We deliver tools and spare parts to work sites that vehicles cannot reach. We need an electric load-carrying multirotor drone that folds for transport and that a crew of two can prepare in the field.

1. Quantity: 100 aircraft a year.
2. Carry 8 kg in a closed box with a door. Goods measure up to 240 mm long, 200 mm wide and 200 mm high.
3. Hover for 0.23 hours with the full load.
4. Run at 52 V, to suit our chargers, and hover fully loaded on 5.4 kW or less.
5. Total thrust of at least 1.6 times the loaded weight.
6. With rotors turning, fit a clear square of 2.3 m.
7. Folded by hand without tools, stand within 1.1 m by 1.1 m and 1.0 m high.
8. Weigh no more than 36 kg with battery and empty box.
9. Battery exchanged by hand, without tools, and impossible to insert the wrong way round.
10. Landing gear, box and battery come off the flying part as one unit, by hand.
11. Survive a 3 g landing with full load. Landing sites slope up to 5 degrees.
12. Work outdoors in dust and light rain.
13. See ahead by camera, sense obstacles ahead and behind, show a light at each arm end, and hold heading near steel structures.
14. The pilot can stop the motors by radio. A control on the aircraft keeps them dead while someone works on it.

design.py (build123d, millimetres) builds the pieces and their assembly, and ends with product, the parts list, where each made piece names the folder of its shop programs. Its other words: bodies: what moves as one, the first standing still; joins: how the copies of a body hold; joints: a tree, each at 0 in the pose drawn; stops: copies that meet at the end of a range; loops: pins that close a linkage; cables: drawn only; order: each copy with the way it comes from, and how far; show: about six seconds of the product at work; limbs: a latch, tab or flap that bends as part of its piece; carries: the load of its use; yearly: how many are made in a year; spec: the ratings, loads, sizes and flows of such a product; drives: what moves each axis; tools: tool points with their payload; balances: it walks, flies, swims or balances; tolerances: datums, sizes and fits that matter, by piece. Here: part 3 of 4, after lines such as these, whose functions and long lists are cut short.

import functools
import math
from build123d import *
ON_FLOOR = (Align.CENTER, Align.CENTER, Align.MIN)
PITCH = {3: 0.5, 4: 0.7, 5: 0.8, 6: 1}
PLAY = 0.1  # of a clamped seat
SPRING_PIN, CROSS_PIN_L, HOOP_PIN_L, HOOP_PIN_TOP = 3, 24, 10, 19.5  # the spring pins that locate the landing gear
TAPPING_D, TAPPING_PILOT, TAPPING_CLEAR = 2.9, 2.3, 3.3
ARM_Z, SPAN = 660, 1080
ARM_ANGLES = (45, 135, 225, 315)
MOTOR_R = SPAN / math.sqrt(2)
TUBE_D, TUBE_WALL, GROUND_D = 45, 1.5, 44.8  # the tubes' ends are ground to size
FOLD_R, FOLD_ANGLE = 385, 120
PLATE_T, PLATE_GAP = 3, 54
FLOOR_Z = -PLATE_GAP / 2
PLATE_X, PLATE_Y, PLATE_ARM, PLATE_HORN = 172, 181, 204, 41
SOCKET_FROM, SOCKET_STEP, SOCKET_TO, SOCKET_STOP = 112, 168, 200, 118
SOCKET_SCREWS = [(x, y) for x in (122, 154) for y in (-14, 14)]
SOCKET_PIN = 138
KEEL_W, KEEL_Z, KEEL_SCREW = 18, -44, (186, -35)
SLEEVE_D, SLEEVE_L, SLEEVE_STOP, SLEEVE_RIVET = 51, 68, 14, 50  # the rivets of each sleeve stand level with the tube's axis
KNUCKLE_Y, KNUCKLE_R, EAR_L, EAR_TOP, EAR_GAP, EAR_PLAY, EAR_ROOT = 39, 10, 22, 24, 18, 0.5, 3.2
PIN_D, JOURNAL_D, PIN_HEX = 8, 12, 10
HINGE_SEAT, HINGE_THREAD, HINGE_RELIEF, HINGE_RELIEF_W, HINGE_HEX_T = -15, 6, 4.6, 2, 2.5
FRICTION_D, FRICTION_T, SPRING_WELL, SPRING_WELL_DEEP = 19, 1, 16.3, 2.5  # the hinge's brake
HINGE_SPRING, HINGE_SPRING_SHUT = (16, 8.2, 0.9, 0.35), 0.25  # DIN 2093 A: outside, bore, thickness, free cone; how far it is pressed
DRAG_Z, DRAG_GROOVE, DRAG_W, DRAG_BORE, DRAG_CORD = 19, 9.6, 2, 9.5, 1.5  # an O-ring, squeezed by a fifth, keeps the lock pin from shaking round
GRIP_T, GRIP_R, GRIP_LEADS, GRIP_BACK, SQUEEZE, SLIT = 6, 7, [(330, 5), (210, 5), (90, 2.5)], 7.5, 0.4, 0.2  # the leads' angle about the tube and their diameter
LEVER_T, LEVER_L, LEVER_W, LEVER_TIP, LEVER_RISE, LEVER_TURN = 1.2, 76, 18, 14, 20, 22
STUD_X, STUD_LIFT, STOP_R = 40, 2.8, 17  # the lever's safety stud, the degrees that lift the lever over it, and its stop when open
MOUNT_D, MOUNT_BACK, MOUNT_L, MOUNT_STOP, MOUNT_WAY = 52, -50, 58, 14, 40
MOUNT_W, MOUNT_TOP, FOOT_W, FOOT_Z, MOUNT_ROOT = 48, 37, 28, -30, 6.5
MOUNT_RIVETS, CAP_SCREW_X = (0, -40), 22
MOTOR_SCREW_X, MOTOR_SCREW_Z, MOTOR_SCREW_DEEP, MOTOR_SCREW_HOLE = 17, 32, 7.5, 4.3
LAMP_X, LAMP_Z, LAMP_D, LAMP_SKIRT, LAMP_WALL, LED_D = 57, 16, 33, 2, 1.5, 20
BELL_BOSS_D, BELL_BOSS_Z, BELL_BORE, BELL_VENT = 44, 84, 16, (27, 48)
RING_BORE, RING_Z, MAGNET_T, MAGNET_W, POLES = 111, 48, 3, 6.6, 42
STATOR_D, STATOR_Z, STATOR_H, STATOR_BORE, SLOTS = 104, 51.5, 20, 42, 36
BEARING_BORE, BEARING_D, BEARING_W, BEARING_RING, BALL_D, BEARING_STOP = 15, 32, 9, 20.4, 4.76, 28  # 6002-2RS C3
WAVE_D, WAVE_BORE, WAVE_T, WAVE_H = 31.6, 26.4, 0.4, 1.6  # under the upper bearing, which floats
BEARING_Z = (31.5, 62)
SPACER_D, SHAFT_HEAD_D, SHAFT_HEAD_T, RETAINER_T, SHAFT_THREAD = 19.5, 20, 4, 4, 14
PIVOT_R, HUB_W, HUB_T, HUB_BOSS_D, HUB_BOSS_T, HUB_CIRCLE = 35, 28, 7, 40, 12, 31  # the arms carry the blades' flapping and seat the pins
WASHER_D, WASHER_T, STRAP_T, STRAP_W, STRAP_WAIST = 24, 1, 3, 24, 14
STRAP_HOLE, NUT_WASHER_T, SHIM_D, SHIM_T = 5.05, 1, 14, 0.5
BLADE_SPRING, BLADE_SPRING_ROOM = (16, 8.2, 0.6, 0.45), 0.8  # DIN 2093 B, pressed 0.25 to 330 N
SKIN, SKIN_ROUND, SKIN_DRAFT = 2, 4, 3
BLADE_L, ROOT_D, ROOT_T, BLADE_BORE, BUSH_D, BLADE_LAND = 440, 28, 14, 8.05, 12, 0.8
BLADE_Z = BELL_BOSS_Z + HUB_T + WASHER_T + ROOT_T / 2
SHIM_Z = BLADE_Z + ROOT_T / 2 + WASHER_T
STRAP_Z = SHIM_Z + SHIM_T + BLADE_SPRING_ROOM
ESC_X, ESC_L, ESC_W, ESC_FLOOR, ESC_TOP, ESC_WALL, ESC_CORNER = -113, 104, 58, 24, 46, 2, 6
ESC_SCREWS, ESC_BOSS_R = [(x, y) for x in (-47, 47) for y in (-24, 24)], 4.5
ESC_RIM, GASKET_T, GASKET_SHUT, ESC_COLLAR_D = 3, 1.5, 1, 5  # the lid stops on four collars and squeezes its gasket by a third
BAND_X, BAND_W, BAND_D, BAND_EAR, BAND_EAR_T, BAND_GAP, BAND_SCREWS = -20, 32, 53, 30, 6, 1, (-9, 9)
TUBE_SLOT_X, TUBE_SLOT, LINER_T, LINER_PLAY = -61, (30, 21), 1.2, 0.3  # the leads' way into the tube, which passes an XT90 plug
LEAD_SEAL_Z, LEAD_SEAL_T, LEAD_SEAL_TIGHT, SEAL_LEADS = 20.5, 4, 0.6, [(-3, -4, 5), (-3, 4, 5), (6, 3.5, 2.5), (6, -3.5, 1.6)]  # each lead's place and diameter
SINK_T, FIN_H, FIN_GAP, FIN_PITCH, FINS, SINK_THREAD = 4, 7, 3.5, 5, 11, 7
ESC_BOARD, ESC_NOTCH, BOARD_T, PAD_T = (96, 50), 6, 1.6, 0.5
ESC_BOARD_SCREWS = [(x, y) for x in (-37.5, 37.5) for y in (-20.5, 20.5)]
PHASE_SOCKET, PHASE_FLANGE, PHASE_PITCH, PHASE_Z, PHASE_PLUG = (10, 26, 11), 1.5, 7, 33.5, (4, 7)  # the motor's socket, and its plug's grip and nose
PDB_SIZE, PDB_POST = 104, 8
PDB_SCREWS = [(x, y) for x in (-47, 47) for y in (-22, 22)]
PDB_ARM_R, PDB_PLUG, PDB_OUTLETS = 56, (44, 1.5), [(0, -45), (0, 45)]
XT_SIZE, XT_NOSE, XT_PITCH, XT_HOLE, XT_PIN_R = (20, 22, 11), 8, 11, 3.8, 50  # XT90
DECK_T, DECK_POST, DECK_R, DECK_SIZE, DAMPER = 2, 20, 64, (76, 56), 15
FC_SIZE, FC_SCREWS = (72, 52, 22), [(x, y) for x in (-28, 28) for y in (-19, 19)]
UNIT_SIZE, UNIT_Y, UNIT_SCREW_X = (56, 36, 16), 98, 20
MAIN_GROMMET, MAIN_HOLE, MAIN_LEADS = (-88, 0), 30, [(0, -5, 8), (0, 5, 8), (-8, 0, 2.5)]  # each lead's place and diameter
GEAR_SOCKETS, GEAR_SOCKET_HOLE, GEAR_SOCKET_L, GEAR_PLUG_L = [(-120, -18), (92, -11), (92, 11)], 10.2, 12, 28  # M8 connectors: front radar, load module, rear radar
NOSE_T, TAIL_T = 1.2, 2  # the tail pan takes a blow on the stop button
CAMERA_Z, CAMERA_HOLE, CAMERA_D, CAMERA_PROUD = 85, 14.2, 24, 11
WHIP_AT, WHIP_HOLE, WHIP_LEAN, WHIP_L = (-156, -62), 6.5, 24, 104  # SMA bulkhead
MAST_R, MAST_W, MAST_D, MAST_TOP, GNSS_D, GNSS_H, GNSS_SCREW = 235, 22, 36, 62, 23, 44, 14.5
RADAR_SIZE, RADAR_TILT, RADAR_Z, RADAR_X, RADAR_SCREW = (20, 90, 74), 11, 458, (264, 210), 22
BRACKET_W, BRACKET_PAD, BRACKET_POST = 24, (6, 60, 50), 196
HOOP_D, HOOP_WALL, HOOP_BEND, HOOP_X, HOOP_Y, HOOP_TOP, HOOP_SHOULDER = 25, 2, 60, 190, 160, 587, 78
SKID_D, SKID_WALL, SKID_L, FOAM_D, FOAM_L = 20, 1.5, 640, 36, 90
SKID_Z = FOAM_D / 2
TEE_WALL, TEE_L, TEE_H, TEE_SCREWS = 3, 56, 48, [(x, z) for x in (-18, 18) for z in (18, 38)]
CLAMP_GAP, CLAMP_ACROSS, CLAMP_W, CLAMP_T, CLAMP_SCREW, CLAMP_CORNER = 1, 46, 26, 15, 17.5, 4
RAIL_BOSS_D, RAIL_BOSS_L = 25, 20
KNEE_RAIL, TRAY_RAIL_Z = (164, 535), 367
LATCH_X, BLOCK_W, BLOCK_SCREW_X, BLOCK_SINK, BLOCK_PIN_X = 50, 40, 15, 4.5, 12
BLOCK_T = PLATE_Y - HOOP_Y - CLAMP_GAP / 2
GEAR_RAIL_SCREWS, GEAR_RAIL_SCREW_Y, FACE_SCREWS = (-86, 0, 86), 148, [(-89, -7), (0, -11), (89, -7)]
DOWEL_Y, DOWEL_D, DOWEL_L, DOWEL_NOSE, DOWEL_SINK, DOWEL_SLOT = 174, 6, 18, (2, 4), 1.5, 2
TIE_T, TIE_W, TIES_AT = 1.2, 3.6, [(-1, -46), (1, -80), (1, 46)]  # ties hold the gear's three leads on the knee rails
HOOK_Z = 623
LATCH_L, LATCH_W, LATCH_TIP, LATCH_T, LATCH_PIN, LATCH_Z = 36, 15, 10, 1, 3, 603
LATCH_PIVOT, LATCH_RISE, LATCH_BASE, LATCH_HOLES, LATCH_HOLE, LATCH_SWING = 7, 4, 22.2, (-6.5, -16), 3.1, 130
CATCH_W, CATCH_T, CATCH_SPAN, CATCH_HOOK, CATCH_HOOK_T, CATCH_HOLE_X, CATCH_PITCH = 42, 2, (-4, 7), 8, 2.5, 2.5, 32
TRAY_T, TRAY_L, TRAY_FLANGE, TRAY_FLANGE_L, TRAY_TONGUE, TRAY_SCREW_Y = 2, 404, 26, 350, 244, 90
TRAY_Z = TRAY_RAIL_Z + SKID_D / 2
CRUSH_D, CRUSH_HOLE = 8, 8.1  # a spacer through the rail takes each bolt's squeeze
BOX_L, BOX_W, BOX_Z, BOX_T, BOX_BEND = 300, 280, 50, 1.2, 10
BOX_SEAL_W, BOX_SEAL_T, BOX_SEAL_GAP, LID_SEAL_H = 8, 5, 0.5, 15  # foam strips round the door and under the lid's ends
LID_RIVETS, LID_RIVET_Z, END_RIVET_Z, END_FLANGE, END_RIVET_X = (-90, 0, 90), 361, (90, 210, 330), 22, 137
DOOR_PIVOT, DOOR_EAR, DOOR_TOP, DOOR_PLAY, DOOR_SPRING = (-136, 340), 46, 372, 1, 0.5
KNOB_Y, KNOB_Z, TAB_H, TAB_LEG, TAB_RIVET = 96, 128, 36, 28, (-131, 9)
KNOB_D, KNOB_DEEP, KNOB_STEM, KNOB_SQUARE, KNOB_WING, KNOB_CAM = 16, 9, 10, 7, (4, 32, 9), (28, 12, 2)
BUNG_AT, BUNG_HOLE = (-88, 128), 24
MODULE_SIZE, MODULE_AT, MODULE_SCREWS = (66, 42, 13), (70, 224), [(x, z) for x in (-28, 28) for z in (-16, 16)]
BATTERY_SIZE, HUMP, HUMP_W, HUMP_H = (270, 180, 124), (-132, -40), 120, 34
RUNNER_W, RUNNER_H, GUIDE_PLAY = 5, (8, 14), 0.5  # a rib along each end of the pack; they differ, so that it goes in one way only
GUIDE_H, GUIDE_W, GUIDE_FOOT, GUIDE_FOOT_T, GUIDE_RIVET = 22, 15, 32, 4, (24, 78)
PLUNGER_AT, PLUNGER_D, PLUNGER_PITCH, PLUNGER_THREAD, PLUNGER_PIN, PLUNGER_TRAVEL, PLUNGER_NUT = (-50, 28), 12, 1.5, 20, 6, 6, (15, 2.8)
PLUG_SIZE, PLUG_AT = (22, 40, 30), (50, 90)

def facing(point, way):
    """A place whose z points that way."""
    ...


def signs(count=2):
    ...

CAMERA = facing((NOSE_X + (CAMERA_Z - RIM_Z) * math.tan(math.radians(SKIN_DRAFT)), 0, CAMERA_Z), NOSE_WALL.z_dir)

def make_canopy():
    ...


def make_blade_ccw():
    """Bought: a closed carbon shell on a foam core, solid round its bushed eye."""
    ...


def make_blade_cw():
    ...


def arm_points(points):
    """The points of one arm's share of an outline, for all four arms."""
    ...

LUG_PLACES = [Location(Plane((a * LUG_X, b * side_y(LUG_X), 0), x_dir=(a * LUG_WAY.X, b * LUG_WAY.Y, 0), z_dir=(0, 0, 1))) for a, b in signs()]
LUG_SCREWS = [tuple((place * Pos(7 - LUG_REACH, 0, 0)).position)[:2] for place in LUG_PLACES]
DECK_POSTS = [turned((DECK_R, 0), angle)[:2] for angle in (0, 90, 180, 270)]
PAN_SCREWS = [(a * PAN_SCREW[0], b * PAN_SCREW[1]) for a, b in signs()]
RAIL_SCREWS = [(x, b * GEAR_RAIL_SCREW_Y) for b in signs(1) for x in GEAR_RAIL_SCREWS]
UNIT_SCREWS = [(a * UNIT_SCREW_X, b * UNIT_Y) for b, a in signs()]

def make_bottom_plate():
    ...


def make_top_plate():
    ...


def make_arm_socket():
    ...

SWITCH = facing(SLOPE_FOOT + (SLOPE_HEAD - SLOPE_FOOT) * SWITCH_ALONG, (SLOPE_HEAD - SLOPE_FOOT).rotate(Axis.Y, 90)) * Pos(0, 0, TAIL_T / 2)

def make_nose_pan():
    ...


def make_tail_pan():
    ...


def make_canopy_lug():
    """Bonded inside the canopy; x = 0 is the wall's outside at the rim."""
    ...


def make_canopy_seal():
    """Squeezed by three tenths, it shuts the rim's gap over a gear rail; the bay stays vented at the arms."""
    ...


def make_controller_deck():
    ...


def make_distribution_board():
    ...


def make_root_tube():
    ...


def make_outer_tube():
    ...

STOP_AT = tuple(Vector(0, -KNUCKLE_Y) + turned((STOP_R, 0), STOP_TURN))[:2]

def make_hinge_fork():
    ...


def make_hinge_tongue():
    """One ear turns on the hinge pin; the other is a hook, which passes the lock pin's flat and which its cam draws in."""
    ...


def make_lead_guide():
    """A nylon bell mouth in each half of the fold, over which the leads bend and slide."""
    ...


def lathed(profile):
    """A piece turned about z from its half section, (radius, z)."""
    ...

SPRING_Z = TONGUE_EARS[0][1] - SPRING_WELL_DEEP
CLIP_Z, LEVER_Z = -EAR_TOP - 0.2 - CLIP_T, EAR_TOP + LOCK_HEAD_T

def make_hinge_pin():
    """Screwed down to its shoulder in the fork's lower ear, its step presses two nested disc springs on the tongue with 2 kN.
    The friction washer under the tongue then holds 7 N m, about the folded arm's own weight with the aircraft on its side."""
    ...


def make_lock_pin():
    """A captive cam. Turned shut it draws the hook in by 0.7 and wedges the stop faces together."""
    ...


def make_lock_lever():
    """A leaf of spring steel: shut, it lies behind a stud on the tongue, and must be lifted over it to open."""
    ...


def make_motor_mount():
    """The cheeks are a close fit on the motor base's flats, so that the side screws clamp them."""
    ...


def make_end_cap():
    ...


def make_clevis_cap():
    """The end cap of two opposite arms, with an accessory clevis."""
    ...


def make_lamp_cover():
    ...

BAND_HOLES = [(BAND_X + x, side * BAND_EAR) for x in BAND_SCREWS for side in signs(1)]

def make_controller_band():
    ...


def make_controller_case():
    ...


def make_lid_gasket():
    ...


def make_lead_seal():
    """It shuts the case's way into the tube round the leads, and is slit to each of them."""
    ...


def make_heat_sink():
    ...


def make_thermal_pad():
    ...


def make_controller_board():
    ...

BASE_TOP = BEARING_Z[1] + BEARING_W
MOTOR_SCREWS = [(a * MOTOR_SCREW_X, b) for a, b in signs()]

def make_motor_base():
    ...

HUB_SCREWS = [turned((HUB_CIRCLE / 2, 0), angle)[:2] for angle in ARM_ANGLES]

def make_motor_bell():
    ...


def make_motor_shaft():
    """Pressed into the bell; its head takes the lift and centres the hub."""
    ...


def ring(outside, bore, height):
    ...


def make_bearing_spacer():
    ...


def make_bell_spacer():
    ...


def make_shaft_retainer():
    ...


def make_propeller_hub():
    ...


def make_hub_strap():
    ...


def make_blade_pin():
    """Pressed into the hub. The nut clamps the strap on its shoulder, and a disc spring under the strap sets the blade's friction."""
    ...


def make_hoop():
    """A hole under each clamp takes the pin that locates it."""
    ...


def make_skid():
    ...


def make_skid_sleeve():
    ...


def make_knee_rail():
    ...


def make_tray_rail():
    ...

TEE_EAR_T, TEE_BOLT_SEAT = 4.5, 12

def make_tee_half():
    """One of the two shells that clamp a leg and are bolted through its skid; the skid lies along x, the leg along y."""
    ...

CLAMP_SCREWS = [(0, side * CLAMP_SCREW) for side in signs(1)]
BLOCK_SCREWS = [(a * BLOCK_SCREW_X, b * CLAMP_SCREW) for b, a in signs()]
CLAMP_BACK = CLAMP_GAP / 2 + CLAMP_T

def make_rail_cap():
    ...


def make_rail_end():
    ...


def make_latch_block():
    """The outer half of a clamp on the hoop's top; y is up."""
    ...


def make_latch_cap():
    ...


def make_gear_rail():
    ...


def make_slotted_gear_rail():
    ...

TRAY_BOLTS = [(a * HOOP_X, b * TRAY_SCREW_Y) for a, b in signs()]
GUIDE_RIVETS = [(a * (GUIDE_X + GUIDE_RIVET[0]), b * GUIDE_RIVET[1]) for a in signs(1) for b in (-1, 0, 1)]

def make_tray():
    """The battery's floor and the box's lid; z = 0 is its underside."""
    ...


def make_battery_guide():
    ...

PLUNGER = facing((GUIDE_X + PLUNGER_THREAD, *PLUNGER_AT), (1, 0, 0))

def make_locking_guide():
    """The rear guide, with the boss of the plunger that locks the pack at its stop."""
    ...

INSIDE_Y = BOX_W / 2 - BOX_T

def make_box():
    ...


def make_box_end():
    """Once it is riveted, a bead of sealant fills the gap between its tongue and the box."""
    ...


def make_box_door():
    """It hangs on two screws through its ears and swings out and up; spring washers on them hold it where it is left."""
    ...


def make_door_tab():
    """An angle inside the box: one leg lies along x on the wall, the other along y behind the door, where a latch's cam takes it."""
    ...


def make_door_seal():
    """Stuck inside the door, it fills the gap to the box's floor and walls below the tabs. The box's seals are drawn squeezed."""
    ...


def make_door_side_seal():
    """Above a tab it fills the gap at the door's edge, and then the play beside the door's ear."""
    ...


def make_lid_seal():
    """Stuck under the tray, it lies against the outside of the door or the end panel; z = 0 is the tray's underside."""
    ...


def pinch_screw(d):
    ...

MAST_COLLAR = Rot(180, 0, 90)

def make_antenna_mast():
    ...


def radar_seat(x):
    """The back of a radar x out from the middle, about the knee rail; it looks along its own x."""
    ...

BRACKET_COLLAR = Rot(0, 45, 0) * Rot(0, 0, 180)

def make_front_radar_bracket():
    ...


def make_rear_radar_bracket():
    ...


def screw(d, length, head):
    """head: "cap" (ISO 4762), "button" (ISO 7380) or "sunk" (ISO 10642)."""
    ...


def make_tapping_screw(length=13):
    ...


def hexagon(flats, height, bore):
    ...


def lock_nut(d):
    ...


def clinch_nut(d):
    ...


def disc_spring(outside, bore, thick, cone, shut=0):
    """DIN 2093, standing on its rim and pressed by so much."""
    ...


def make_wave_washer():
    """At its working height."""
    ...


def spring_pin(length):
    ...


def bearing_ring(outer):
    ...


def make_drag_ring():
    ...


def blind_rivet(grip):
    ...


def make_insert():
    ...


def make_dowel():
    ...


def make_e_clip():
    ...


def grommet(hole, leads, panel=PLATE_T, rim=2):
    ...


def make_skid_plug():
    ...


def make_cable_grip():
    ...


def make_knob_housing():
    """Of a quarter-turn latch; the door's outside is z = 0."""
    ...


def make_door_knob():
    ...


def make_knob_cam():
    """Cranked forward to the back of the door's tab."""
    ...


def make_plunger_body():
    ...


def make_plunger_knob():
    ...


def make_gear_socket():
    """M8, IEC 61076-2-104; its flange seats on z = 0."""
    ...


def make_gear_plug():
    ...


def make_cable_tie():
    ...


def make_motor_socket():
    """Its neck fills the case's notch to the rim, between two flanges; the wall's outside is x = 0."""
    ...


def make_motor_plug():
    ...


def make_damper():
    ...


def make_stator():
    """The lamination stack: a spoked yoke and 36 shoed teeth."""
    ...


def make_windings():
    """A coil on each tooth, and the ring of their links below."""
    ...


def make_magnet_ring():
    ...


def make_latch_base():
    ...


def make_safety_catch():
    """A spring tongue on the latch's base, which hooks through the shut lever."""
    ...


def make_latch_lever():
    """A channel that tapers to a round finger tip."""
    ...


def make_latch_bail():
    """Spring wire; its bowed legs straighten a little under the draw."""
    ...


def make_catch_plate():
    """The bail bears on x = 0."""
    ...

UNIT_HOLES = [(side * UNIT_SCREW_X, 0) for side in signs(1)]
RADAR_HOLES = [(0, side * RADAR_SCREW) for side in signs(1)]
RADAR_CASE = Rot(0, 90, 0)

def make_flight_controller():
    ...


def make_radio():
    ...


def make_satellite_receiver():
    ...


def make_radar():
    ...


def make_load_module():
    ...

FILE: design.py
def make_camera():
    r = CAMERA_D / 2
    return lathed([(0, -28), (7, -28), (7, 0), (r, 0), (r, 5), (r - 3, 7), (r - 3, CAMERA_PROUD), (r - 5, CAMERA_PROUD), (r - 6, CAMERA_PROUD - 2), (0, CAMERA_PROUD - 1)])


def make_stop_button():
    return lathed([(0, -18), (6, -18), (6, 0), (8.5, 0), (8.5, 2), (5, 3), (5, 5), (0, 5.5)])


def make_whip_antenna():
    """Its bulkhead's shoulder is z = 0; the knuckle leans it forward."""
    with BuildPart() as whip:
        add(lathed([(0, 9), (3.175, 9), (3.175, 0), (6.5, 0), (6.5, -14), (0, -14)]))
        with Locations((0, 0, -14)):
            Sphere(7.5)
        with Locations(Location((0, 0, -14), (0, WHIP_LEAN, 0))):
            add(lathed([(0, 0), (6.3, 0), (6.3, -45), (8, -50), (8, 12 - WHIP_L), (10, 10 - WHIP_L), (10, 2 - WHIP_L), (8, -WHIP_L), (0, -WHIP_L)]))
    return whip.part


def make_satellite_antenna():
    with BuildPart() as antenna:
        add(lathed([(0, -8), (3.5, -8), (3.5, 0), (MAST_D / 2, 0), (MAST_D / 2, 3), (GNSS_D / 2, 3), (GNSS_D / 2, GNSS_H - 1.5), (GNSS_D / 2 - 1.5, GNSS_H), (0, GNSS_H)]))
        with Locations((0, -GNSS_SCREW), (0, GNSS_SCREW)):
            Hole(TAPPING_CLEAR / 2)
    return antenna.part


def make_lamp():
    with BuildPart() as lamp:
        Cylinder(LED_D / 2, BOARD_T, align=ON_FLOOR)
        Cylinder(4, 4, align=ON_FLOOR)
    return lamp.part


def make_power_socket():
    long, wide, high = XT_SIZE
    with BuildPart() as socket:
        Box(*XT_SIZE, align=ON_FLOOR)
        with BuildSketch(Plane.YZ.offset(long / 2)):
            with Locations((0, high / 2)):
                add(plug_key())
        extrude(amount=-XT_NOSE, mode=Mode.SUBTRACT)
    return socket.part


def plug_key():
    with BuildSketch() as key:
        Rectangle(XT_SIZE[1] - 3, XT_SIZE[2] - 3)
        chamfer(key.vertices().group_by(Axis.X)[0], 2.5)
    return key.sketch


def make_power_plug():
    with BuildPart() as plug:
        with BuildSketch(Plane.YZ):
            RectangleRounded(*XT_SIZE[1:], 1.5)
        extrude(amount=XT_SIZE[0])
        with BuildSketch(Plane.YZ):
            add(plug_key())
        extrude(amount=0.5 - XT_NOSE)
    return plug.part


def battery_key(play):
    with BuildSketch() as key:
        Rectangle(PLUG_SIZE[1] - 6 - play, PLUG_SIZE[2] - 14 - play)
        chamfer(key.vertices().group_by(Axis.X)[0], 5)
    return key.sketch


def make_battery():
    long, wide, high = BATTERY_SIZE
    with BuildPart() as pack:
        Box(*BATTERY_SIZE, align=ON_FLOOR)
        fillet(pack.edges().group_by(Axis.Z)[-1].filter_by(Axis.X), 8)
        with BuildSketch(Plane.XZ) as hood:  # the hood over its switch and protection, which is its handle
            Polygon((HUMP[0], high), (HUMP[1] + 10, high), (HUMP[1] - 18, high + HUMP_H), (HUMP[0] + 4, high + HUMP_H), align=None)
            fillet(hood.vertices().group_by(Axis.Y)[-1], 8)
        extrude(amount=HUMP_W / 2, both=True)
        for side, runner in zip(signs(1), RUNNER_H):
            with Locations((side * long / 2, 0, 0)):
                Box(2 * RUNNER_W, wide, runner, align=ON_FLOOR)
        with Locations(facing((long / 2, *PLUNGER_AT), (1, 0, 0))):
            CounterSinkHole(PLUNGER_PIN / 2 + 0.25, PLUNGER_PIN / 2 + 0.75, PLUNGER_TRAVEL + 1, 90)
        extrude(Pos(-long / 2, *PLUG_AT) * (Plane.YZ * battery_key(0)), amount=XT_NOSE, mode=Mode.SUBTRACT)
    return pack.part


def make_battery_plug():
    with BuildPart() as plug:
        Box(*PLUG_SIZE, align=(Align.MAX, Align.CENTER, Align.CENTER))
        chamfer(plug.edges().group_by(Axis.X)[0], 2)
        extrude(Plane.YZ * battery_key(2 * PLAY), amount=XT_NOSE - 0.5)
    return plug.part


# ---- Places

UP, DOWN = (0, 0, 1), (0, 0, -1)
OVER = Rot(180, 0, 0)
BODY = Pos(0, 0, ARM_Z)
ARMS = [BODY * Rot(0, 0, angle) for angle in ARM_ANGLES]
FOLDS = [arm * Pos(FOLD_R, 0, 0) for arm in ARMS]
GRIPS = (SOCKET_FROM, FOLD_R + GRIP_BACK)
LOCKS = [fold * Pos(0, -KNUCKLE_Y, 0) * Rot(0, 0, LEVER_TURN) for fold in FOLDS]
HINGES = [fold * Pos(0, KNUCKLE_Y, 0) for fold in FOLDS]
MOTORS = [arm * Pos(MOTOR_R, 0, 0) for arm in ARMS]
HUBS = [motor * Rot(0, 0, 90) for motor in MOTORS]
PIVOTS = [motor * Pos(0, side * PIVOT_R, 0) for motor in MOTORS for side in signs(1)]
ESCS = [motor * Pos(ESC_X, 0, 0) for motor in MOTORS]
ESC_BOARD_Z = ESC_TOP - PAD_T - BOARD_T
MASTS = [ARMS[k] * Pos(MAST_R, 0, 0) for k in (0, 3)]
FLOOR, UNDER = BODY * Pos(0, 0, FLOOR_Z), BODY * Pos(0, 0, FLOOR_Z - PLATE_T)
ROOF = BODY * Pos(0, 0, PLATE_T - FLOOR_Z)
PDB_TOP = FLOOR_Z + PDB_POST + BOARD_T
DECK_Z = FLOOR_Z + DECK_POST + DAMPER
LUGS = [BODY * place for place in LUG_PLACES]


def on_hoop(x, side, z, along=None):
    """A place in a hoop's plane, with z pointing outward and x along the tube (y up, if that is level)."""
    return Location(Plane((x, side * HOOP_Y, z), x_dir=along or (-side, 0, 0), z_dir=(0, side, 0)))


BLOCKS = [on_hoop(a * LATCH_X, side, HOOP_TOP) for side, a in signs()]
LATCHES = [Location(Plane((a * LATCH_X, side * PLATE_Y, LATCH_Z), x_dir=UP, z_dir=(0, side, 0))) for side, a in signs()]
CATCHES = [latch * Pos(HOOK_Z - LATCH_Z, 0, 0) for latch in LATCHES]
TEES = [on_hoop(a * HOOP_X, side, SKID_Z) for side, a in signs()]
RAILS = [(a * KNEE_RAIL[0], KNEE_RAIL[1], (1, 0, -a)) for a in signs(1)] + [(a * HOOP_X, TRAY_RAIL_Z, UP) for a in signs(1)]
CLAMPS = [on_hoop(x, side, z, along) for x, z, along in RAILS for side in signs(1)]
CROSS_RAILS = [Location(Plane((x, 0, z), x_dir=(0, 1, 0), z_dir=along)) for x, z, along in RAILS]
TIES = [Location(Plane((a * KNEE_RAIL[0], y, KNEE_RAIL[1]), x_dir=(a, 0, 0), z_dir=(0, -y, 0))) for a, y in TIES_AT]
GEAR_PLUGS = [UNDER * Pos(x, y) * OVER for x, y in GEAR_SOCKETS]
BRACKETS = [Location((a * KNEE_RAIL[0], 0, KNEE_RAIL[1]), (0, 0, 90 - 90 * a)) for a in signs(1)]
RADARS = [bracket * radar_seat(x) * RADAR_CASE for bracket, x in zip(BRACKETS, RADAR_X)]
TRAY_TOP = TRAY_Z + TRAY_T
BAY = Pos(0, 0, TRAY_TOP)
KNOBS = [Location(Plane((-BOX_L / 2, side * KNOB_Y, KNOB_Z), x_dir=(0, side, 0), z_dir=(-1, 0, 0))) for side in signs(1)]
MODULE = Location(Plane((MODULE_AT[0], -BOX_W / 2, MODULE_AT[1]), x_dir=(1, 0, 0), z_dir=(0, -1, 0)))
PLUG = Pos(-BATTERY_SIZE[0] / 2, PLUG_AT[0], TRAY_TOP + PLUG_AT[1])


def both_sides(place, x, y, z):
    """Two places across a piece, facing outward."""
    return [place * facing((x, side * y, z), (0, side, 0)) for side in signs(1)]


if __name__ == "__main__":
    once = functools.cache(lambda make, *sizes: make(*sizes))
    cap_screw = lambda d, length: once(screw, d, length, "cap")
    button = lambda d, length: once(screw, d, length, "button")
    tapping = once(make_tapping_screw)
    here = Location()
    assembly = Compound(children=[
        UNDER * make_bottom_plate(),  # Bottom plate-1
        ROOF * Pos(0, 0, -PLATE_T) * make_top_plate(),  # Top plate-1
        BODY * make_canopy(),  # Canopy-1
        *[lug * once(make_canopy_lug) for lug in LUGS],  # Canopy lug
        *[FLOOR * Pos(x, y) * OVER * once(make_insert) for x, y in LUG_SCREWS],  # Lug insert

        *[UNDER * Pos(x, y) * OVER * button(4, 10) for x, y in LUG_SCREWS],  # Canopy screw
        *[FLOOR * Rot(0, 0, angle) * once(make_canopy_seal) for angle in (0, 180)],  # Canopy seal
        BODY * make_nose_pan(),  # Nose pan-1
        BODY * make_tail_pan(),  # Tail pan-1
        *[FLOOR * Pos(x, y, NOSE_T if x < 0 else TAIL_T) * once(clinch_nut, 4) for x, y in PAN_SCREWS],  # Pan nut
        *[UNDER * Pos(x, y) * OVER * button(4, 8) for x, y in PAN_SCREWS],  # Pan screw
        *[arm * once(make_arm_socket) for arm in ARMS],  # Arm socket
        *[UNDER * Pos(x, y) * OVER * button(4, 10) for x, y in arm_points(SOCKET_SCREWS)],  # Bottom screw
        *[ROOF * Pos(x, y) * button(4, 10) for x, y in arm_points(SOCKET_SCREWS + [(SOCKET_PIN, 0)])],  # Top screw
        *[arm * facing((KEEL_SCREW[0], KEEL_W / 2, KEEL_SCREW[1]), (0, 1, 0)) * cap_screw(5, 16) for arm in ARMS],  # Socket screw
        UNDER * Rot(0, 0, 180) * make_gear_rail(),  # Gear rail-1
        UNDER * make_slotted_gear_rail(),  # Slotted gear rail-1
        *[FLOOR * Pos(x, y) * button(4, 8) for x, y in RAIL_SCREWS],  # Gear rail screw
        *[UNDER * Rot(0, 0, angle) * facing((x, PLATE_Y, z), (0, 1, 0)) * button(3, 6) for angle in (180, 0) for x, z in FACE_SCREWS],  # Rail face screw
        *[catch * once(make_catch_plate) for catch in CATCHES],  # Catch plate
        *[catch * Pos(CATCH_HOLE_X, side * CATCH_PITCH / 2, CATCH_T) * once(screw, 3, 8, "sunk") for catch in CATCHES for side in signs(1)],  # Catch screw

        FLOOR * Pos(0, 0, PDB_POST) * make_distribution_board(),  # Distribution board-1
        *[FLOOR * Pos(x, y) * once(hexagon, 5.5, PDB_POST, 3) for x, y in PDB_SCREWS],  # Board post
        *[UNDER * Pos(x, y) * OVER * button(3, 6) for x, y in PDB_SCREWS],  # Board post screw
        *[BODY * Pos(x, y, PDB_TOP) * button(3, 5) for x, y in PDB_SCREWS],  # Board screw
        *[arm * Pos(PDB_ARM_R, 0, PDB_TOP) * once(make_power_socket) for arm in ARMS],  # Power socket
        *[arm * Pos(PDB_ARM_R + XT_SIZE[0] / 2, 0, PDB_TOP + XT_SIZE[2] / 2) * once(make_power_plug) for arm in ARMS],  # Power plug
        *[FLOOR * Pos(x, y) * once(hexagon, 7, DECK_POST, 4) for x, y in DECK_POSTS],  # Deck post
        *[UNDER * Pos(x, y) * OVER * button(4, 10) for x, y in DECK_POSTS],  # Deck post screw
        *[FLOOR * Pos(x, y, DECK_POST) * once(make_damper) for x, y in DECK_POSTS],  # Damper
        BODY * Pos(0, 0, DECK_Z) * make_controller_deck(),  # Controller deck-1
        *[BODY * Pos(x, y, DECK_Z + DECK_T) * button(4, 6) for x, y in DECK_POSTS],  # Deck screw
        BODY * Pos(0, 0, DECK_Z + DECK_T) * make_flight_controller(),  # Flight controller-1
        *[BODY * Pos(x, y, DECK_Z) * OVER * button(3, 8) for x, y in FC_SCREWS],  # Flight controller screw
        FLOOR * Pos(0, -UNIT_Y) * make_radio(),  # Radio-1
        FLOOR * Pos(0, UNIT_Y) * make_satellite_receiver(),  # Satellite receiver-1
        *[UNDER * Pos(x, y) * OVER * button(3, 8) for x, y in UNIT_SCREWS],  # Unit screw
        UNDER * Pos(*MAIN_GROMMET) * grommet(MAIN_HOLE, MAIN_LEADS),  # Main grommet-1
        *[place * once(make_gear_socket) for place in GEAR_PLUGS],  # Gear socket
        *[FLOOR * Pos(x, y) * once(hexagon, 12, 2, 10) for x, y in GEAR_SOCKETS],  # Gear socket nut
        *[place * once(make_gear_plug) for place in GEAR_PLUGS],  # Gear plug
        UNDER * Pos(*WHIP_AT) * make_whip_antenna(),  # Whip antenna-1
        FLOOR * Pos(*WHIP_AT) * hexagon(8, 2, 6.35),  # Antenna nut-1
        BODY * CAMERA * make_camera(),  # Camera-1
        BODY * CAMERA * Pos(0, 0, -SKIN) * OVER * hexagon(17, 3, 14),  # Camera nut-1
        BODY * SWITCH * make_stop_button(),  # Stop button-1
        BODY * SWITCH * Pos(0, 0, -TAIL_T) * OVER * hexagon(14, 2.5, 12),  # Button nut-1
        *[mast * once(make_antenna_mast) for mast in MASTS],  # Antenna mast
        *[mast * MAST_COLLAR * pinch_screw(TUBE_D) * once(make_tapping_screw, 16) for mast in MASTS],  # Mast screw
        *[mast * Pos(0, 0, MAST_TOP) * once(make_satellite_antenna) for mast in MASTS],  # Satellite antenna
        *[mast * Pos(0, side * GNSS_SCREW, MAST_TOP + 3) * once(make_tapping_screw, 9.5) for mast in MASTS for side in signs(1)],  # Antenna screw

        *[arm * once(make_root_tube) for arm in ARMS],  # Root tube
        *[fold * once(make_hinge_fork) for fold in FOLDS],  # Hinge fork
        *[fold * Rot(0, 0, 180) * once(make_hinge_tongue) for fold in FOLDS],  # Hinge tongue
        *[arm * Pos(r, 0, 0) * once(make_cable_grip) for arm in ARMS for r in GRIPS],  # Cable grip
        *[fold * Rot(0, 0, angle) * once(make_lead_guide) for fold in FOLDS for angle in (180, 0)],  # Lead guide
        *[place * once(blind_rivet, (SLEEVE_D - TUBE_D) / 2 + TUBE_WALL + 0.1) for fold in FOLDS for a in signs(1) for place in both_sides(fold, a * SLEEVE_RIVET, SLEEVE_D / 2, 0)],  # Sleeve rivet
        *[hinge * once(make_hinge_pin) for hinge in HINGES],  # Hinge pin
        *[hinge * Pos(0, 0, -EAR_GAP / 2) * once(ring, FRICTION_D, HINGE_SPRING[1], FRICTION_T) for hinge in HINGES],  # Friction washer
        *[hinge * Pos(0, 0, SPRING_Z + k * HINGE_SPRING[2]) * once(disc_spring, *HINGE_SPRING, HINGE_SPRING_SHUT) for hinge in HINGES for k in (0, 1)],  # Hinge spring
        *[lock * Pos(0, 0, CLIP_Z - 0.03) * Rot(0, 0, 90 - LEVER_TURN) * once(make_e_clip) for lock in LOCKS],  # Hinge clip
        *[lock * once(make_lock_pin) for lock in LOCKS],  # Lock pin
        *[lock * Pos(0, 0, DRAG_Z) * once(make_drag_ring) for lock in LOCKS],  # Drag ring
        *[lock * Pos(0, 0, LEVER_Z) * once(make_lock_lever) for lock in LOCKS],  # Lock lever
        *[lock * Pos(0, 0, LEVER_Z + LEVER_T) * once(ring, 12, 4.3, 1) for lock in LOCKS],  # Lever washer
        *[lock * Pos(0, 0, LEVER_Z + LEVER_T + 1) * button(4, 8) for lock in LOCKS],  # Lever screw
        *[fold * Pos(*STOP_AT, EAR_TOP) * cap_screw(4, 8) for fold in FOLDS],  # Lever stop
        *[fold * Pos(STUD_X, 0, SLEEVE_D / 2) * cap_screw(3, 5) for fold in FOLDS],  # Safety stud
        *[arm * once(make_outer_tube) for arm in ARMS],  # Outer tube
        *[motor * once(make_motor_mount) for motor in MOTORS],  # Motor mount
        *[place * once(blind_rivet, (MOUNT_D - TUBE_D) / 2 + TUBE_WALL + 0.1) for motor in MOTORS for x in MOUNT_RIVETS for place in both_sides(motor, x, MOUNT_D / 2, 0)],  # Mount rivet
        *[motor * once(make_end_cap) for motor in MOTORS[::2]],  # End cap
        *[motor * once(make_clevis_cap) for motor in MOTORS[1::2]],  # Clevis cap
        *[motor * Pos(CAP_SCREW_X, 0, FOOT_Z) * OVER * once(make_tapping_screw, 16) for motor in MOTORS],  # End cap screw
        *[motor * Pos(LAMP_X, 0, LAMP_Z) * once(make_lamp) for motor in MOTORS],  # Lamp
        *[motor * Pos(LAMP_X, 0, LAMP_Z) * once(make_lamp_cover) for motor in MOTORS],  # Lamp cover

        *[esc * once(make_controller_case) for esc in ESCS],  # Controller case
        *[esc * OVER * once(make_controller_band) for esc in ESCS],  # Controller band
        *[esc * Pos(x, y, -BAND_GAP / 2 - BAND_EAR_T) * OVER * tapping for esc in ESCS for x, y in BAND_HOLES],  # Band screw
        *[esc * Pos(TUBE_SLOT_X, 0, LEAD_SEAL_Z) * once(make_lead_seal) for esc in ESCS],  # Lead seal
        *[esc * Pos(ESC_L / 2, 0, PHASE_Z) * once(make_motor_socket) for esc in ESCS],  # Motor socket
        *[esc * Pos(ESC_L / 2 + PHASE_FLANGE, 0, PHASE_Z) * once(make_motor_plug) for esc in ESCS],  # Motor plug
        *[esc * Pos(0, 0, ESC_TOP - GASKET_SHUT) * once(make_lid_gasket) for esc in ESCS],  # Lid gasket
        *[esc * Pos(0, 0, ESC_TOP) * once(make_heat_sink) for esc in ESCS],  # Heat sink
        *[esc * Pos(x, y, ESC_TOP + SINK_T) * tapping for esc in ESCS for x, y in ESC_SCREWS],  # Heat sink screw
        *[esc * Pos(0, 0, ESC_TOP - PAD_T) * once(make_thermal_pad) for esc in ESCS],  # Thermal pad
        *[esc * Pos(0, 0, ESC_TOP - PAD_T) * OVER * once(make_controller_board) for esc in ESCS],  # Controller board
        *[esc * Pos(x, y, ESC_BOARD_Z) * OVER * button(3, 8) for esc in ESCS for x, y in ESC_BOARD_SCREWS],  # Controller board screw

        *[motor * once(make_motor_base) for motor in MOTORS],  # Motor base
        *[motor * facing((x, side * MOUNT_W / 2, MOTOR_SCREW_Z), (0, side, 0)) * button(4, 10) for motor in MOTORS for x, side in MOTOR_SCREWS],  # Motor screw
        *[motor * Pos(0, 0, STATOR_Z) * once(make_stator) for motor in MOTORS],  # Stator
        *[motor * Pos(0, 0, STATOR_Z) * once(make_windings) for motor in MOTORS],  # Windings
        *[motor * Pos(0, 0, z) * once(bearing_ring, True) for motor in MOTORS for z in BEARING_Z],  # Bearing outer ring
        *[motor * Pos(0, 0, z) * once(bearing_ring, False) for motor in MOTORS for z in BEARING_Z],  # Bearing inner ring
        *[motor * Pos(0, 0, BEARING_Z[1] - WAVE_H) * once(make_wave_washer) for motor in MOTORS],  # Bearing spring
        *[motor * Pos(0, 0, BEARING_Z[0] + BEARING_W) * once(make_bearing_spacer) for motor in MOTORS],  # Bearing spacer
        *[motor * Pos(0, 0, BASE_TOP) * once(make_bell_spacer) for motor in MOTORS],  # Bell spacer
        *[motor * once(make_motor_shaft) for motor in MOTORS],  # Motor shaft
        *[motor * Pos(0, 0, BEARING_Z[0] - RETAINER_T) * OVER * once(make_shaft_retainer) for motor in MOTORS],  # Shaft retainer
        *[motor * Pos(0, 0, BEARING_Z[0] - RETAINER_T + 0.03) * OVER * once(screw, 6, 16, "sunk") for motor in MOTORS],  # Retainer screw
        *[hub * once(make_motor_bell) for hub in HUBS],  # Motor bell
        *[motor * Pos(0, 0, RING_Z) * once(make_magnet_ring) for motor in MOTORS],  # Magnet ring
        *[hub * Pos(0, 0, BELL_BOSS_Z) * once(make_propeller_hub) for hub in HUBS],  # Propeller hub
        *[hub * Pos(x, y, BELL_BOSS_Z + HUB_BOSS_T) * cap_screw(4, 20) for hub in HUBS for x, y in HUB_SCREWS],  # Hub screw
        *[pivot * once(make_blade_pin) for pivot in PIVOTS],  # Blade pin
        *[pivot * Pos(0, 0, z) * once(ring, WASHER_D, 8.4, WASHER_T) for pivot in PIVOTS for z in (BELL_BOSS_Z + HUB_T, SHIM_Z - WASHER_T)],  # Blade washer
        *[pivot * Pos(0, 0, BLADE_Z) * Rot(0, 0, 180) * once(make_blade_ccw) for pivot in PIVOTS[0:2] + PIVOTS[4:6]],  # Blade CCW
        *[pivot * Pos(0, 0, BLADE_Z) * Rot(0, 0, 180) * once(make_blade_cw) for pivot in PIVOTS[2:4] + PIVOTS[6:8]],  # Blade CW
        *[pivot * Pos(0, 0, BLADE_Z - ROOT_T / 2) * once(ring, BUSH_D, BLADE_BORE, ROOT_T) for pivot in PIVOTS],  # Blade bush
        *[pivot * Pos(0, 0, SHIM_Z) * once(ring, SHIM_D, PIN_D + 0.1, SHIM_T) for pivot in PIVOTS],  # Blade shim
        *[pivot * Pos(0, 0, STRAP_Z) * OVER * once(disc_spring, *BLADE_SPRING, sum(BLADE_SPRING[2:]) - BLADE_SPRING_ROOM) for pivot in PIVOTS],  # Blade spring
        *[hub * Pos(0, 0, STRAP_Z) * once(make_hub_strap) for hub in HUBS],  # Hub strap
        *[pivot * Pos(0, 0, STRAP_Z + STRAP_T) * once(ring, 10, 5.3, NUT_WASHER_T) for pivot in PIVOTS],  # Strap washer
        *[pivot * Pos(0, 0, STRAP_Z + STRAP_T + NUT_WASHER_T) * once(lock_nut, 5) for pivot in PIVOTS],  # Blade nut

        *[Location((0, side * HOOP_Y, 0), (0, 0, 90 + 90 * side)) * once(make_hoop) for side in signs(1)],  # Hoop
        *[Pos(0, side * HOOP_Y, SKID_Z) * once(make_skid) for side in signs(1)],  # Skid
        *[Pos(a * (SKID_L - FOAM_L) / 2, side * HOOP_Y, SKID_Z) * once(make_skid_sleeve) for side, a in signs()],  # Skid sleeve
        *[facing((a * SKID_L / 2, side * HOOP_Y, SKID_Z), (a, 0, 0)) * once(make_skid_plug) for side, a in signs()],  # Skid plug
        *[tee * Rot(0, angle, 0) * once(make_tee_half) for tee in TEES for angle in (0, 180)],  # Tee half
        *[tee * Pos(x, y, CLAMP_GAP / 2 + TEE_EAR_T) * button(4, 16) for tee in TEES for x, y in TEE_SCREWS],  # Tee screw
        *[tee * Pos(x, y, -CLAMP_GAP / 2 - TEE_EAR_T) * OVER * once(lock_nut, 4) for tee in TEES for x, y in TEE_SCREWS],  # Tee nut
        *[tee * Pos(0, 0, TEE_BOLT_SEAT) * button(4, 30) for tee in TEES],  # Skid screw
        *[tee * Pos(0, 0, -TEE_BOLT_SEAT) * OVER * once(lock_nut, 4) for tee in TEES],  # Skid nut
        *[rail * once(make_knee_rail) for rail in CROSS_RAILS[:2]],  # Knee rail
        *[rail * once(make_tray_rail) for rail in CROSS_RAILS[2:]],  # Tray rail
        *[clamp * OVER * once(make_rail_end) for clamp in CLAMPS],  # Rail end
        *[clamp * OVER * facing((CROSS_PIN_L / 2, 0, CLAMP_BACK + RAIL_BOSS_L / 2), (1, 0, 0)) * once(spring_pin, CROSS_PIN_L) for clamp in CLAMPS],  # Rail pin
        *[clamp * OVER * Pos(0, 0, HOOP_PIN_TOP) * once(spring_pin, HOOP_PIN_L) for clamp in CLAMPS],  # Clamp pin
        *[clamp * once(make_rail_cap) for clamp in CLAMPS],  # Rail cap
        *[clamp * Pos(x, y, CLAMP_BACK - BLOCK_SINK) * cap_screw(4, 20) for clamp in CLAMPS for x, y in CLAMP_SCREWS],  # Rail screw
        *[block * once(make_latch_block) for block in BLOCKS],  # Latch block
        *[block * Pos(BLOCK_PIN_X, 0, HOOP_PIN_TOP) * once(spring_pin, HOOP_PIN_L) for block in BLOCKS],  # Block pin
        *[block * OVER * once(make_latch_cap) for block in BLOCKS],  # Latch cap
        *[block * Pos(x, y, CLAMP_GAP / 2 + BLOCK_T - BLOCK_SINK) * cap_screw(4, 25) for block in BLOCKS for x, y in BLOCK_SCREWS],  # Block screw
        *[block * facing((0, (CLAMP_ACROSS - DOWEL_L) / 2, DOWEL_Y - HOOP_Y), (0, 1, 0)) * once(make_dowel) for block in BLOCKS[::2]],  # Dowel
        *[latch * once(make_latch_base) for latch in LATCHES],  # Latch base
        *[latch * once(make_latch_lever) for latch in LATCHES],  # Latch lever
        *[latch * once(make_latch_bail) for latch in LATCHES],  # Latch bail
        *[latch * once(make_safety_catch) for latch in LATCHES],  # Safety catch
        *[latch * Pos(x, 0, LATCH_T) * button(3, 8) for latch in LATCHES for x in LATCH_HOLES],  # Latch screw

        BRACKETS[0] * make_front_radar_bracket(),  # Front radar bracket-1
        BRACKETS[1] * make_rear_radar_bracket(),  # Rear radar bracket-1
        *[bracket * BRACKET_COLLAR * pinch_screw(SKID_D) * once(make_tapping_screw, 16) for bracket in BRACKETS],  # Bracket screw
        *[radar * once(make_radar) for radar in RADARS],  # Radar
        *[radar * Pos(x, y, -BRACKET_PAD[0]) * OVER * button(4, 12) for radar in RADARS for x, y in RADAR_HOLES],  # Radar screw
        *[tie * once(make_cable_tie) for tie in TIES],  # Cable tie
        Pos(0, 0, TRAY_Z) * make_tray(),  # Tray-1
        *[Pos(x, y, TRAY_TOP) * button(4, 30) for x, y in TRAY_BOLTS],  # Tray screw
        *[Pos(x, y, TRAY_Z - SKID_D) * once(ring, CRUSH_D, 4.3, SKID_D) for x, y in TRAY_BOLTS],  # Tray spacer
        *[Pos(x, y, TRAY_Z - SKID_D) * OVER * once(ring, 12, 4.3, 1) for x, y in TRAY_BOLTS],  # Tray washer
        *[Pos(x, y, TRAY_Z - SKID_D - 1) * OVER * once(lock_nut, 4) for x, y in TRAY_BOLTS],  # Tray nut
        BAY * make_battery_guide(),  # Battery guide-1
        BAY * make_locking_guide(),  # Locking guide-1
        *[BAY * Pos(x, y, GUIDE_FOOT_T) * once(blind_rivet, GUIDE_FOOT_T + TRAY_T) for x, y in GUIDE_RIVETS],  # Guide rivet
        BAY * PLUNGER * Pos(0, 0, 1 - PLUNGER_THREAD) * hexagon(*PLUNGER_NUT, PLUNGER_D),  # Plunger nut-1
        BAY * PLUNGER * make_plunger_body(),  # Plunger body-1
        BAY * PLUNGER * make_plunger_knob(),  # Plunger knob-1
        BAY * make_battery(),  # Battery-1
        PLUG * make_battery_plug(),  # Battery plug-1
        here * make_box(),  # Box-1
        *[place * once(grommet, BUNG_HOLE, (), BOX_T) for place in both_sides(here, BUNG_AT[0], INSIDE_Y, BUNG_AT[1])],  # Box bung
        Pos(BOX_L / 2, 0, 0) * make_box_end(),  # Box end-1
        Location((-BOX_L / 2, 0, 0), (0, 0, 180)) * make_box_door(),  # Box door-1
        Pos(BOX_T + (BOX_SEAL_T - BOX_L) / 2, 0, 0) * make_door_seal(),  # Door seal-1
        *[Location((BOX_T + (BOX_SEAL_T - BOX_L) / 2, 0, 0), (0, 0, 90 - 90 * side)) * once(make_door_side_seal) for side in signs(1)],  # Door side seal
        *[Pos(side * (BOX_L + BOX_SEAL_T) / 2, 0, TRAY_Z) * once(make_lid_seal) for side in signs(1)],  # Lid seal
        *[Location((BOX_T - BOX_L / 2, side * INSIDE_Y, KNOB_Z), (90 + 90 * side, 0, 0)) * once(make_door_tab) for side in signs(1)],  # Door tab
        *[place * once(blind_rivet, BOX_T + TRAY_T) for x in LID_RIVETS for place in both_sides(here, x, BOX_W / 2 + TRAY_T, LID_RIVET_Z)],  # Lid rivet
        *[place * once(blind_rivet, 2 * BOX_T) for z in END_RIVET_Z for place in both_sides(here, END_RIVET_X, BOX_W / 2, z)],  # End rivet
        *[place * once(blind_rivet, BOX_T + TRAY_T) for a in signs(1) for place in both_sides(here, TAB_RIVET[0], BOX_W / 2, KNOB_Z + a * TAB_RIVET[1])],  # Tab rivet
        *[knob * once(make_knob_housing) for knob in KNOBS],  # Knob housing
        *[knob * Pos(0, 0, -BOX_T) * OVER * once(hexagon, 19, 2.5, KNOB_D) for knob in KNOBS],  # Knob nut
        *[knob * once(make_door_knob) for knob in KNOBS],  # Door knob
        *[knob * once(make_knob_cam) for knob in KNOBS],  # Knob cam
        *[knob * OVER * Pos(0, 0, KNOB_DEEP + 0.1 + KNOB_CAM[2]) * once(ring, 12, 4.3, 1) for knob in KNOBS],  # Cam washer
        *[knob * OVER * Pos(0, 0, KNOB_DEEP + 0.1 + KNOB_CAM[2] + 1) * button(4, 8) for knob in KNOBS],  # Cam screw
        *[place * button(4, 10) for place in both_sides(here, DOOR_PIVOT[0], BOX_W / 2, DOOR_PIVOT[1])],  # Door screw
        *[place * once(ring, 12, 4.3, DOOR_PLAY) for place in both_sides(here, DOOR_PIVOT[0], INSIDE_Y - DOOR_PLAY, DOOR_PIVOT[1])],  # Door washer
        *[place * OVER * once(ring, 9, 4.3, DOOR_SPRING) for place in both_sides(here, DOOR_PIVOT[0], INSIDE_Y - DOOR_PLAY - BOX_T, DOOR_PIVOT[1])],  # Door spring washer
        *[place * OVER * once(lock_nut, 4) for place in both_sides(here, DOOR_PIVOT[0], INSIDE_Y - DOOR_PLAY - BOX_T - DOOR_SPRING, DOOR_PIVOT[1])],  # Door nut
        MODULE * make_load_module(),  # Load module-1
        *[MODULE * Pos(x, y, MODULE_SIZE[2]) * button(3, 16) for x, y in MODULE_SCREWS],  # Module screw
        *[MODULE * Pos(x, y, -BOX_T) * OVER * once(clinch_nut, 3) for x, y in MODULE_SCREWS],  # Module nut
    ])


# ---- Product

BLACK, OLIVE, KHAKI = "black anodised", "#4a4f33 paint", "#766c4a paint"
AL6061, AL7075, AL5052 = "aluminium 6061-T6", "aluminium 7075-T6", "aluminium 5052-H32"
STAINLESS, PIN_STEEL, LEAF_STEEL = "stainless steel 303", "stainless steel 420", "stainless spring steel 301"


def made(material, finish, *names, **more):
    return {name: {"folder": name.lower().replace(" ", "_"), "material": material, "finish": finish, **more} for name in names}


def bought(what, *names, **more):
    return {name: {"bought": what, **more} for name in names}


def thread(male, d, pitch, start, end):
    return {"male": male, "d": d, "pitch": pitch, "from": list(start), "to": list(end)}


def tapped(d, places, deep):
    return [thread(False, d, PITCH[d], (x, y, 0), (x, y, deep)) for x, y in places]


def copies(name, *numbers):
    return [f"{name}-{n}" for n in numbers]


def share(name, k, each=1):
    """The copies of a piece that belong to the k-th of several like units."""
    return copies(name, *range(k * each + 1, (k + 1) * each + 1))


def every(name, count):
    return share(name, 0, count)


def at(place, x=0, y=0, z=0):
    return [round(v, 3) for v in (place * Pos(x, y, z)).position]


def way(place, x=0, y=0, z=0):
    return [round(v, 5) for v in ((place * Pos(x, y, z)).position - place.position).normalized()]


def put(names, direction=None, travel=40, **more):
    return {"put": [names] if isinstance(names, str) else names, **({"from": list(direction), "travel": travel} if direction else {}), **more}


def group(name, *steps):
    return {"group": name, "steps": list(steps)}


def pairs(first, second, how):
    return [[a, b, how] for a, b in zip(first, second)]


def cap_name(k):
    return f"{('End cap', 'Clevis cap')[k % 2]}-{k // 2 + 1}"


def blade_name(j):
    return f"Blade {('CCW', 'CW')[j // 2 % 2]}-{j // 4 * 2 + j % 2 + 1}"


DARK, BRIGHT = {"finish": "blackened steel"}, {"finish": "stainless steel"}
RIVET = {"material": "aluminium AlMg3.5", "finish": "aluminium", "grams": 0.7, "set": True}
UNIT = {"material": "aluminium and circuit board", "finish": BLACK}
SPRING = {"material": "spring steel 51CrV4", "finish": "blackened steel", "flexible": True}
LATCH = "toggle latch 60 x 28, sprung wire bail, with safety catch, stainless steel, 700 N"
BLADES = "folding propeller blades for 950 mm, carbon laminate with steel-bushed eyes, balanced pairs in both hands, 200 N, 3,500 rpm"
BEARING = "ball bearing 6002-2RS C3, 15 x 32 x 9"
KNOB = "quarter-turn latch with wing knob and friction spring, for a 16 mm hole"
INDEX = "index plunger M12x1.5, pin 6, travel 6, no rest position"
STATOR = "wound stator 104 x 20, 36 slots, 80 KV, 52 V, 75 A, for a brushless outrunner motor"
pieces = {
    **made("ABS", OLIVE, "Canopy"),
    **made(AL5052, OLIVE, "Nose pan", "Tail pan"),
    **made(AL7075, BLACK, "Bottom plate", "Top plate", "Hinge tongue", "Propeller hub", "Hub strap"),

    **made(AL7075, BLACK, "Hinge fork", threads=[thread(False, HINGE_THREAD, 1, (0, KNUCKLE_Y, HINGE_SEAT), (0, KNUCKLE_Y, -EAR_TOP))]),
    **made(AL6061, BLACK, "Arm socket", "Root tube", "Outer tube", "Motor mount", "Motor base", "Motor bell", "Heat sink", "Gear rail", "Slotted gear rail", "Hoop", "Skid",
           "Knee rail", "Tray rail", "Rail end", "Rail cap", "Latch block", "Latch cap"),
    **made(AL5052, BLACK, "Controller deck", "Tray"),
    **made(LEAF_STEEL, "stainless steel", "Lock lever"),
    **made(AL5052, KHAKI, "Box", "Box end", "Box door", "Door tab"),
    **made(PIN_STEEL, "stainless steel", "Lock pin", "Blade pin"),
    **made(STAINLESS, "stainless steel", "Bearing spacer", "Bell spacer", "Shaft retainer", "Motor shaft"),
    **made(PIN_STEEL, "stainless steel", "Hinge pin", threads=[thread(True, HINGE_THREAD, 1, (0, 0, HINGE_SEAT - HINGE_RELIEF_W), (0, 0, -EAR_TOP))]),
    **made("PA12", "black plastic", "Canopy lug", "End cap", "Clevis cap", "Controller case", "Controller band", "Tee half", "Antenna mast", "Front radar bracket", "Rear radar bracket",
           "Lead guide", "Battery guide", "Locking guide"),
    **made("resin", "clear", "Lamp cover"),
    **made("foam", "black foam", "Canopy seal", "Skid sleeve", "Lid gasket", "Door seal", "Door side seal", "Lid seal"),
    **made("silicone", "grey rubber", "Thermal pad", "Lead seal"),
    **made("FR4", "green", "Distribution board", "Controller board"),

    **bought(STATOR, "Stator", material="laminated silicon steel", finish="steel", grams=518),
    **bought(STATOR, "Windings", material="copper, varnished", finish="copper", grams=235),
    **bought("rotor ring 115 x 26 with 42 bonded neodymium magnets, for a brushless outrunner motor", "Magnet ring", material="steel with neodymium magnets", finish="blackened steel", grams=271),
    **bought(BEARING, "Bearing outer ring", material="bearing steel 100Cr6", finish="steel", grams=18),
    **bought(BEARING, "Bearing inner ring", material="bearing steel 100Cr6", finish="steel", grams=12),
    **bought(BLADES, "Blade CCW", "Blade CW", material="carbon fibre laminate", finish="#26262a plastic", grams=85),
    **bought(BLADES, "Blade bush", material="stainless steel", **BRIGHT, grams=7),
    **bought("hard-cased slide-in lithium battery pack 14S 52 V 30 Ah 300 A, with protection board, thermistor, fuse and switch", "Battery", material="lithium cells in a plastic case", finish="#2e312b plastic", grams=11000),
    **bought("keyed anti-spark battery plug 300 A with data pins", "Battery plug", material="PA6", finish="black plastic", grams=60),
    **bought("XT90 board socket 90 A, right angle", "Power socket", material="PA6", finish="yellow plastic", grams=9),
    **bought("XT90 plug 90 A", "Power plug", material="PA6", finish="yellow plastic", grams=8),
    **bought("three-pole sealed panel socket 90 A", "Motor socket", material="PA6", finish="black plastic", grams=7),
    **bought("three-pole sealed plug 90 A", "Motor plug", material="PA6", finish="black plastic", grams=6),
    **bought("M8 panel socket, 4 poles, 30 V 4 A, mounting thread M10 x 0.75", "Gear socket", material="brass", finish="nickel", grams=6,
             threads=[thread(True, 10, 0.75, (0, 0, 0), (0, 0, -GEAR_SOCKET_L)), thread(False, 8, 1, (0, 0, 3), (0, 0, -4))]),
    **bought("M8 cable plug, 4 poles, 30 V 4 A", "Gear plug", material="PA6", finish="black plastic", grams=6, threads=[thread(True, 8, 1, (0, 0, 3), (0, 0, -3.5))]),
    **bought("thin panel nut M10x0.75, hexagon 12, 2 thick, brass", "Gear socket nut", material="brass", finish="nickel", grams=0.8, threads=[thread(False, 10, 0.75, (0, 0, 0), (0, 0, 2))]),
    **bought(INDEX, "Plunger body", material="zinc steel", finish="zinc steel", grams=16, threads=[thread(True, PLUNGER_D, PLUNGER_PITCH, (0, 0, -1), (0, 0, -PLUNGER_THREAD))]),
    **bought("thin panel nut M12x1.5, hexagon 15, 2.8 thick, brass", "Plunger nut", material="brass", finish="brass", grams=2, threads=[thread(False, PLUNGER_D, PLUNGER_PITCH, (0, 0, 0), (0, 0, PLUNGER_NUT[1]))]),
    **bought(INDEX, "Plunger knob", material="steel pin, blackened, with a pa6 knob", finish="black", grams=16),
    **bought("flight controller 12 V 5 W with three inertial sensors, barometer and compass", "Flight controller", **UNIT, grams=120, threads=tapped(3, FC_SCREWS, 7)),
    **bought("command and video radio 12 V 6 W, with a stop output", "Radio", **UNIT, grams=60, threads=tapped(3, UNIT_HOLES, 7)),
    **bought("dual-antenna RTK satellite receiver 12 V 2 W", "Satellite receiver", **UNIT, grams=50, threads=tapped(3, UNIT_HOLES, 7)),
    **bought("obstacle radar 12 V 3 W, CAN", "Radar", material="ABS", finish="black plastic", grams=110, threads=tapped(4, RADAR_HOLES, 8)),
    **bought("load indicator module 12 V 1 W, CAN", "Load module", material="ABS", finish="black plastic", grams=35),
    **bought("bulkhead camera 12 V 2 W, M14", "Camera", **UNIT, grams=22, threads=[thread(True, 14, 1, (0, 0, 0), (0, 0, -28))]),
    **bought("panel nut M14 x 1", "Camera nut", material="aluminium", finish=BLACK, grams=1, threads=[thread(False, 14, 1, (0, 0, 0), (0, 0, 3))]),
    **bought("latching motor stop push button, M12, 24 V 1 A", "Stop button", material="brass", finish="red plastic", grams=9, threads=[thread(True, 12, 0.75, (0, 0, 0), (0, 0, -18))]),
    **bought("panel nut M12 x 0.75", "Button nut", material="brass", finish="nickel", grams=1, threads=[thread(False, 12, 0.75, (0, 0, 0), (0, 0, 2.5))]),
    **bought("whip antenna 2.4 GHz with SMA bulkhead", "Whip antenna", material="ABS", finish="black plastic", grams=22, threads=[thread(True, 6.35, 0.706, (0, 0, 0), (0, 0, 9))]),
    **bought("SMA nut 1/4-36", "Antenna nut", material="brass", finish="brass", grams=0.5, threads=[thread(False, 6.35, 0.706, (0, 0, 0), (0, 0, 2))]),
    **bought("helical satellite antenna, flanged", "Satellite antenna", material="ABS", finish="black plastic", grams=20),
    **bought("navigation LED lamp module 12 V 1 W with resistor", "Lamp", material="aluminium circuit board", finish="white plastic", grams=2),
    **bought(LATCH, "Latch base", material="stainless steel", **BRIGHT, grams=3.5),
    **bought(LATCH, "Latch lever", material="stainless steel", **BRIGHT, grams=6.5),
    **bought(LATCH, "Latch bail", material="stainless spring steel wire", **BRIGHT, grams=3.4),
    **bought(LATCH, "Safety catch", material="stainless spring steel", **BRIGHT, grams=0.2, flexible=True),
    **bought("catch plate for toggle latch 60, 42 wide, blackened stainless steel, 1000 N", "Catch plate", material="stainless steel", **DARK, grams=8),
    **bought("silicone gel vibration mount 15 x 15 M4, waisted, 0.25 N/mm, stud and tapped hole 6", "Damper", material="silicone on steel plates", finish="black rubber", grams=7,
             threads=[thread(True, 4, 0.7, (0, 0, 0), (0, 0, -6)), thread(False, 4, 0.7, (0, 0, DAMPER), (0, 0, DAMPER - 6))]),
    **bought("hexagon standoff M3 x 8, female-female", "Board post", material="brass", finish="brass", grams=1.3, threads=tapped(3, [(0, 0)], PDB_POST)),
    **bought("hexagon standoff M4 x 20, female-female", "Deck post", material="brass", finish="brass", grams=5, threads=tapped(4, [(0, 0)], DECK_POST)),
    **bought("split three-hole strain relief grommet for a 30 mm hole, 3 mm panel", "Main grommet", material="rubber", finish="black rubber", grams=6),
    **bought("blind rubber grommet for a 24 mm hole, 1.2 mm panel", "Box bung", material="rubber", finish="#6d6444 plastic", grams=3),
    **bought("cable tie 3.6 x 140, nylon, 180 N", "Cable tie", material="PA6", finish="black plastic", grams=0.5, flexible=True),
    **bought("split rubber multi-hole cable insert 40 x 6, a strain relief clamp for two 5 mm leads and one of 2.5", "Cable grip", material="rubber", finish="black rubber", grams=8),
    **bought("rubber tube plug 20 x 1.5", "Skid plug", material="rubber", finish="black rubber", grams=2),
    **bought(KNOB, "Knob housing", material="zinc", **DARK, grams=10, threads=[thread(True, KNOB_D, 1, (0, 0, 0), (0, 0, -KNOB_DEEP))]),
    **bought(KNOB, "Door knob", material="zinc", **DARK, grams=13, threads=[thread(False, 4, 0.7, (0, 0, -KNOB_DEEP - KNOB_CAM[2]), (0, 0, 10 - KNOB_DEEP - KNOB_CAM[2]))]),
    **bought("cranked cam 28 for a quarter-turn latch, square 7", "Knob cam", material="steel", finish="zinc steel", grams=6),
    **bought("thin panel nut M16x1, hexagon 19, 2.5 thick, brass", "Knob nut", material="brass", finish="nickel", grams=2.4, threads=[thread(False, KNOB_D, 1, (0, 0, 0), (0, 0, 2.5))]),
    **bought("disc spring DIN 2093 A, 16 x 8.2 x 0.9, 1010 N", "Hinge spring", **SPRING, grams=1.05),
    **bought("disc spring DIN 2093 B, 16 x 8.2 x 0.6, 410 N", "Blade spring", **SPRING, grams=0.7),
    **bought("wave spring washer for a 32 mm bearing, 31.6 x 26.4 x 0.4, 50 N", "Bearing spring", **SPRING, grams=0.75),
    **bought("slotted spring pin ISO 8752 3 x 10, heavy duty, 6.32 kN", "Clamp pin", "Block pin", **SPRING, grams=0.33),
    **bought("slotted spring pin ISO 8752 3 x 24, heavy duty, 6.32 kN", "Rail pin", **SPRING, grams=0.8),
    **bought("shim ring 8 x 14 x 0.5, steel, DIN 988", "Blade shim", material="steel", finish="steel", grams=0.4),
    **bought("phenolic friction washer 8.2 x 19 x 1", "Friction washer", material="phenolic cotton laminate", finish="brown plastic", grams=0.3),
    **bought("taper-nosed locating pin 6 e7 x 18", "Dowel", material="stainless steel", **BRIGHT, grams=3.5),
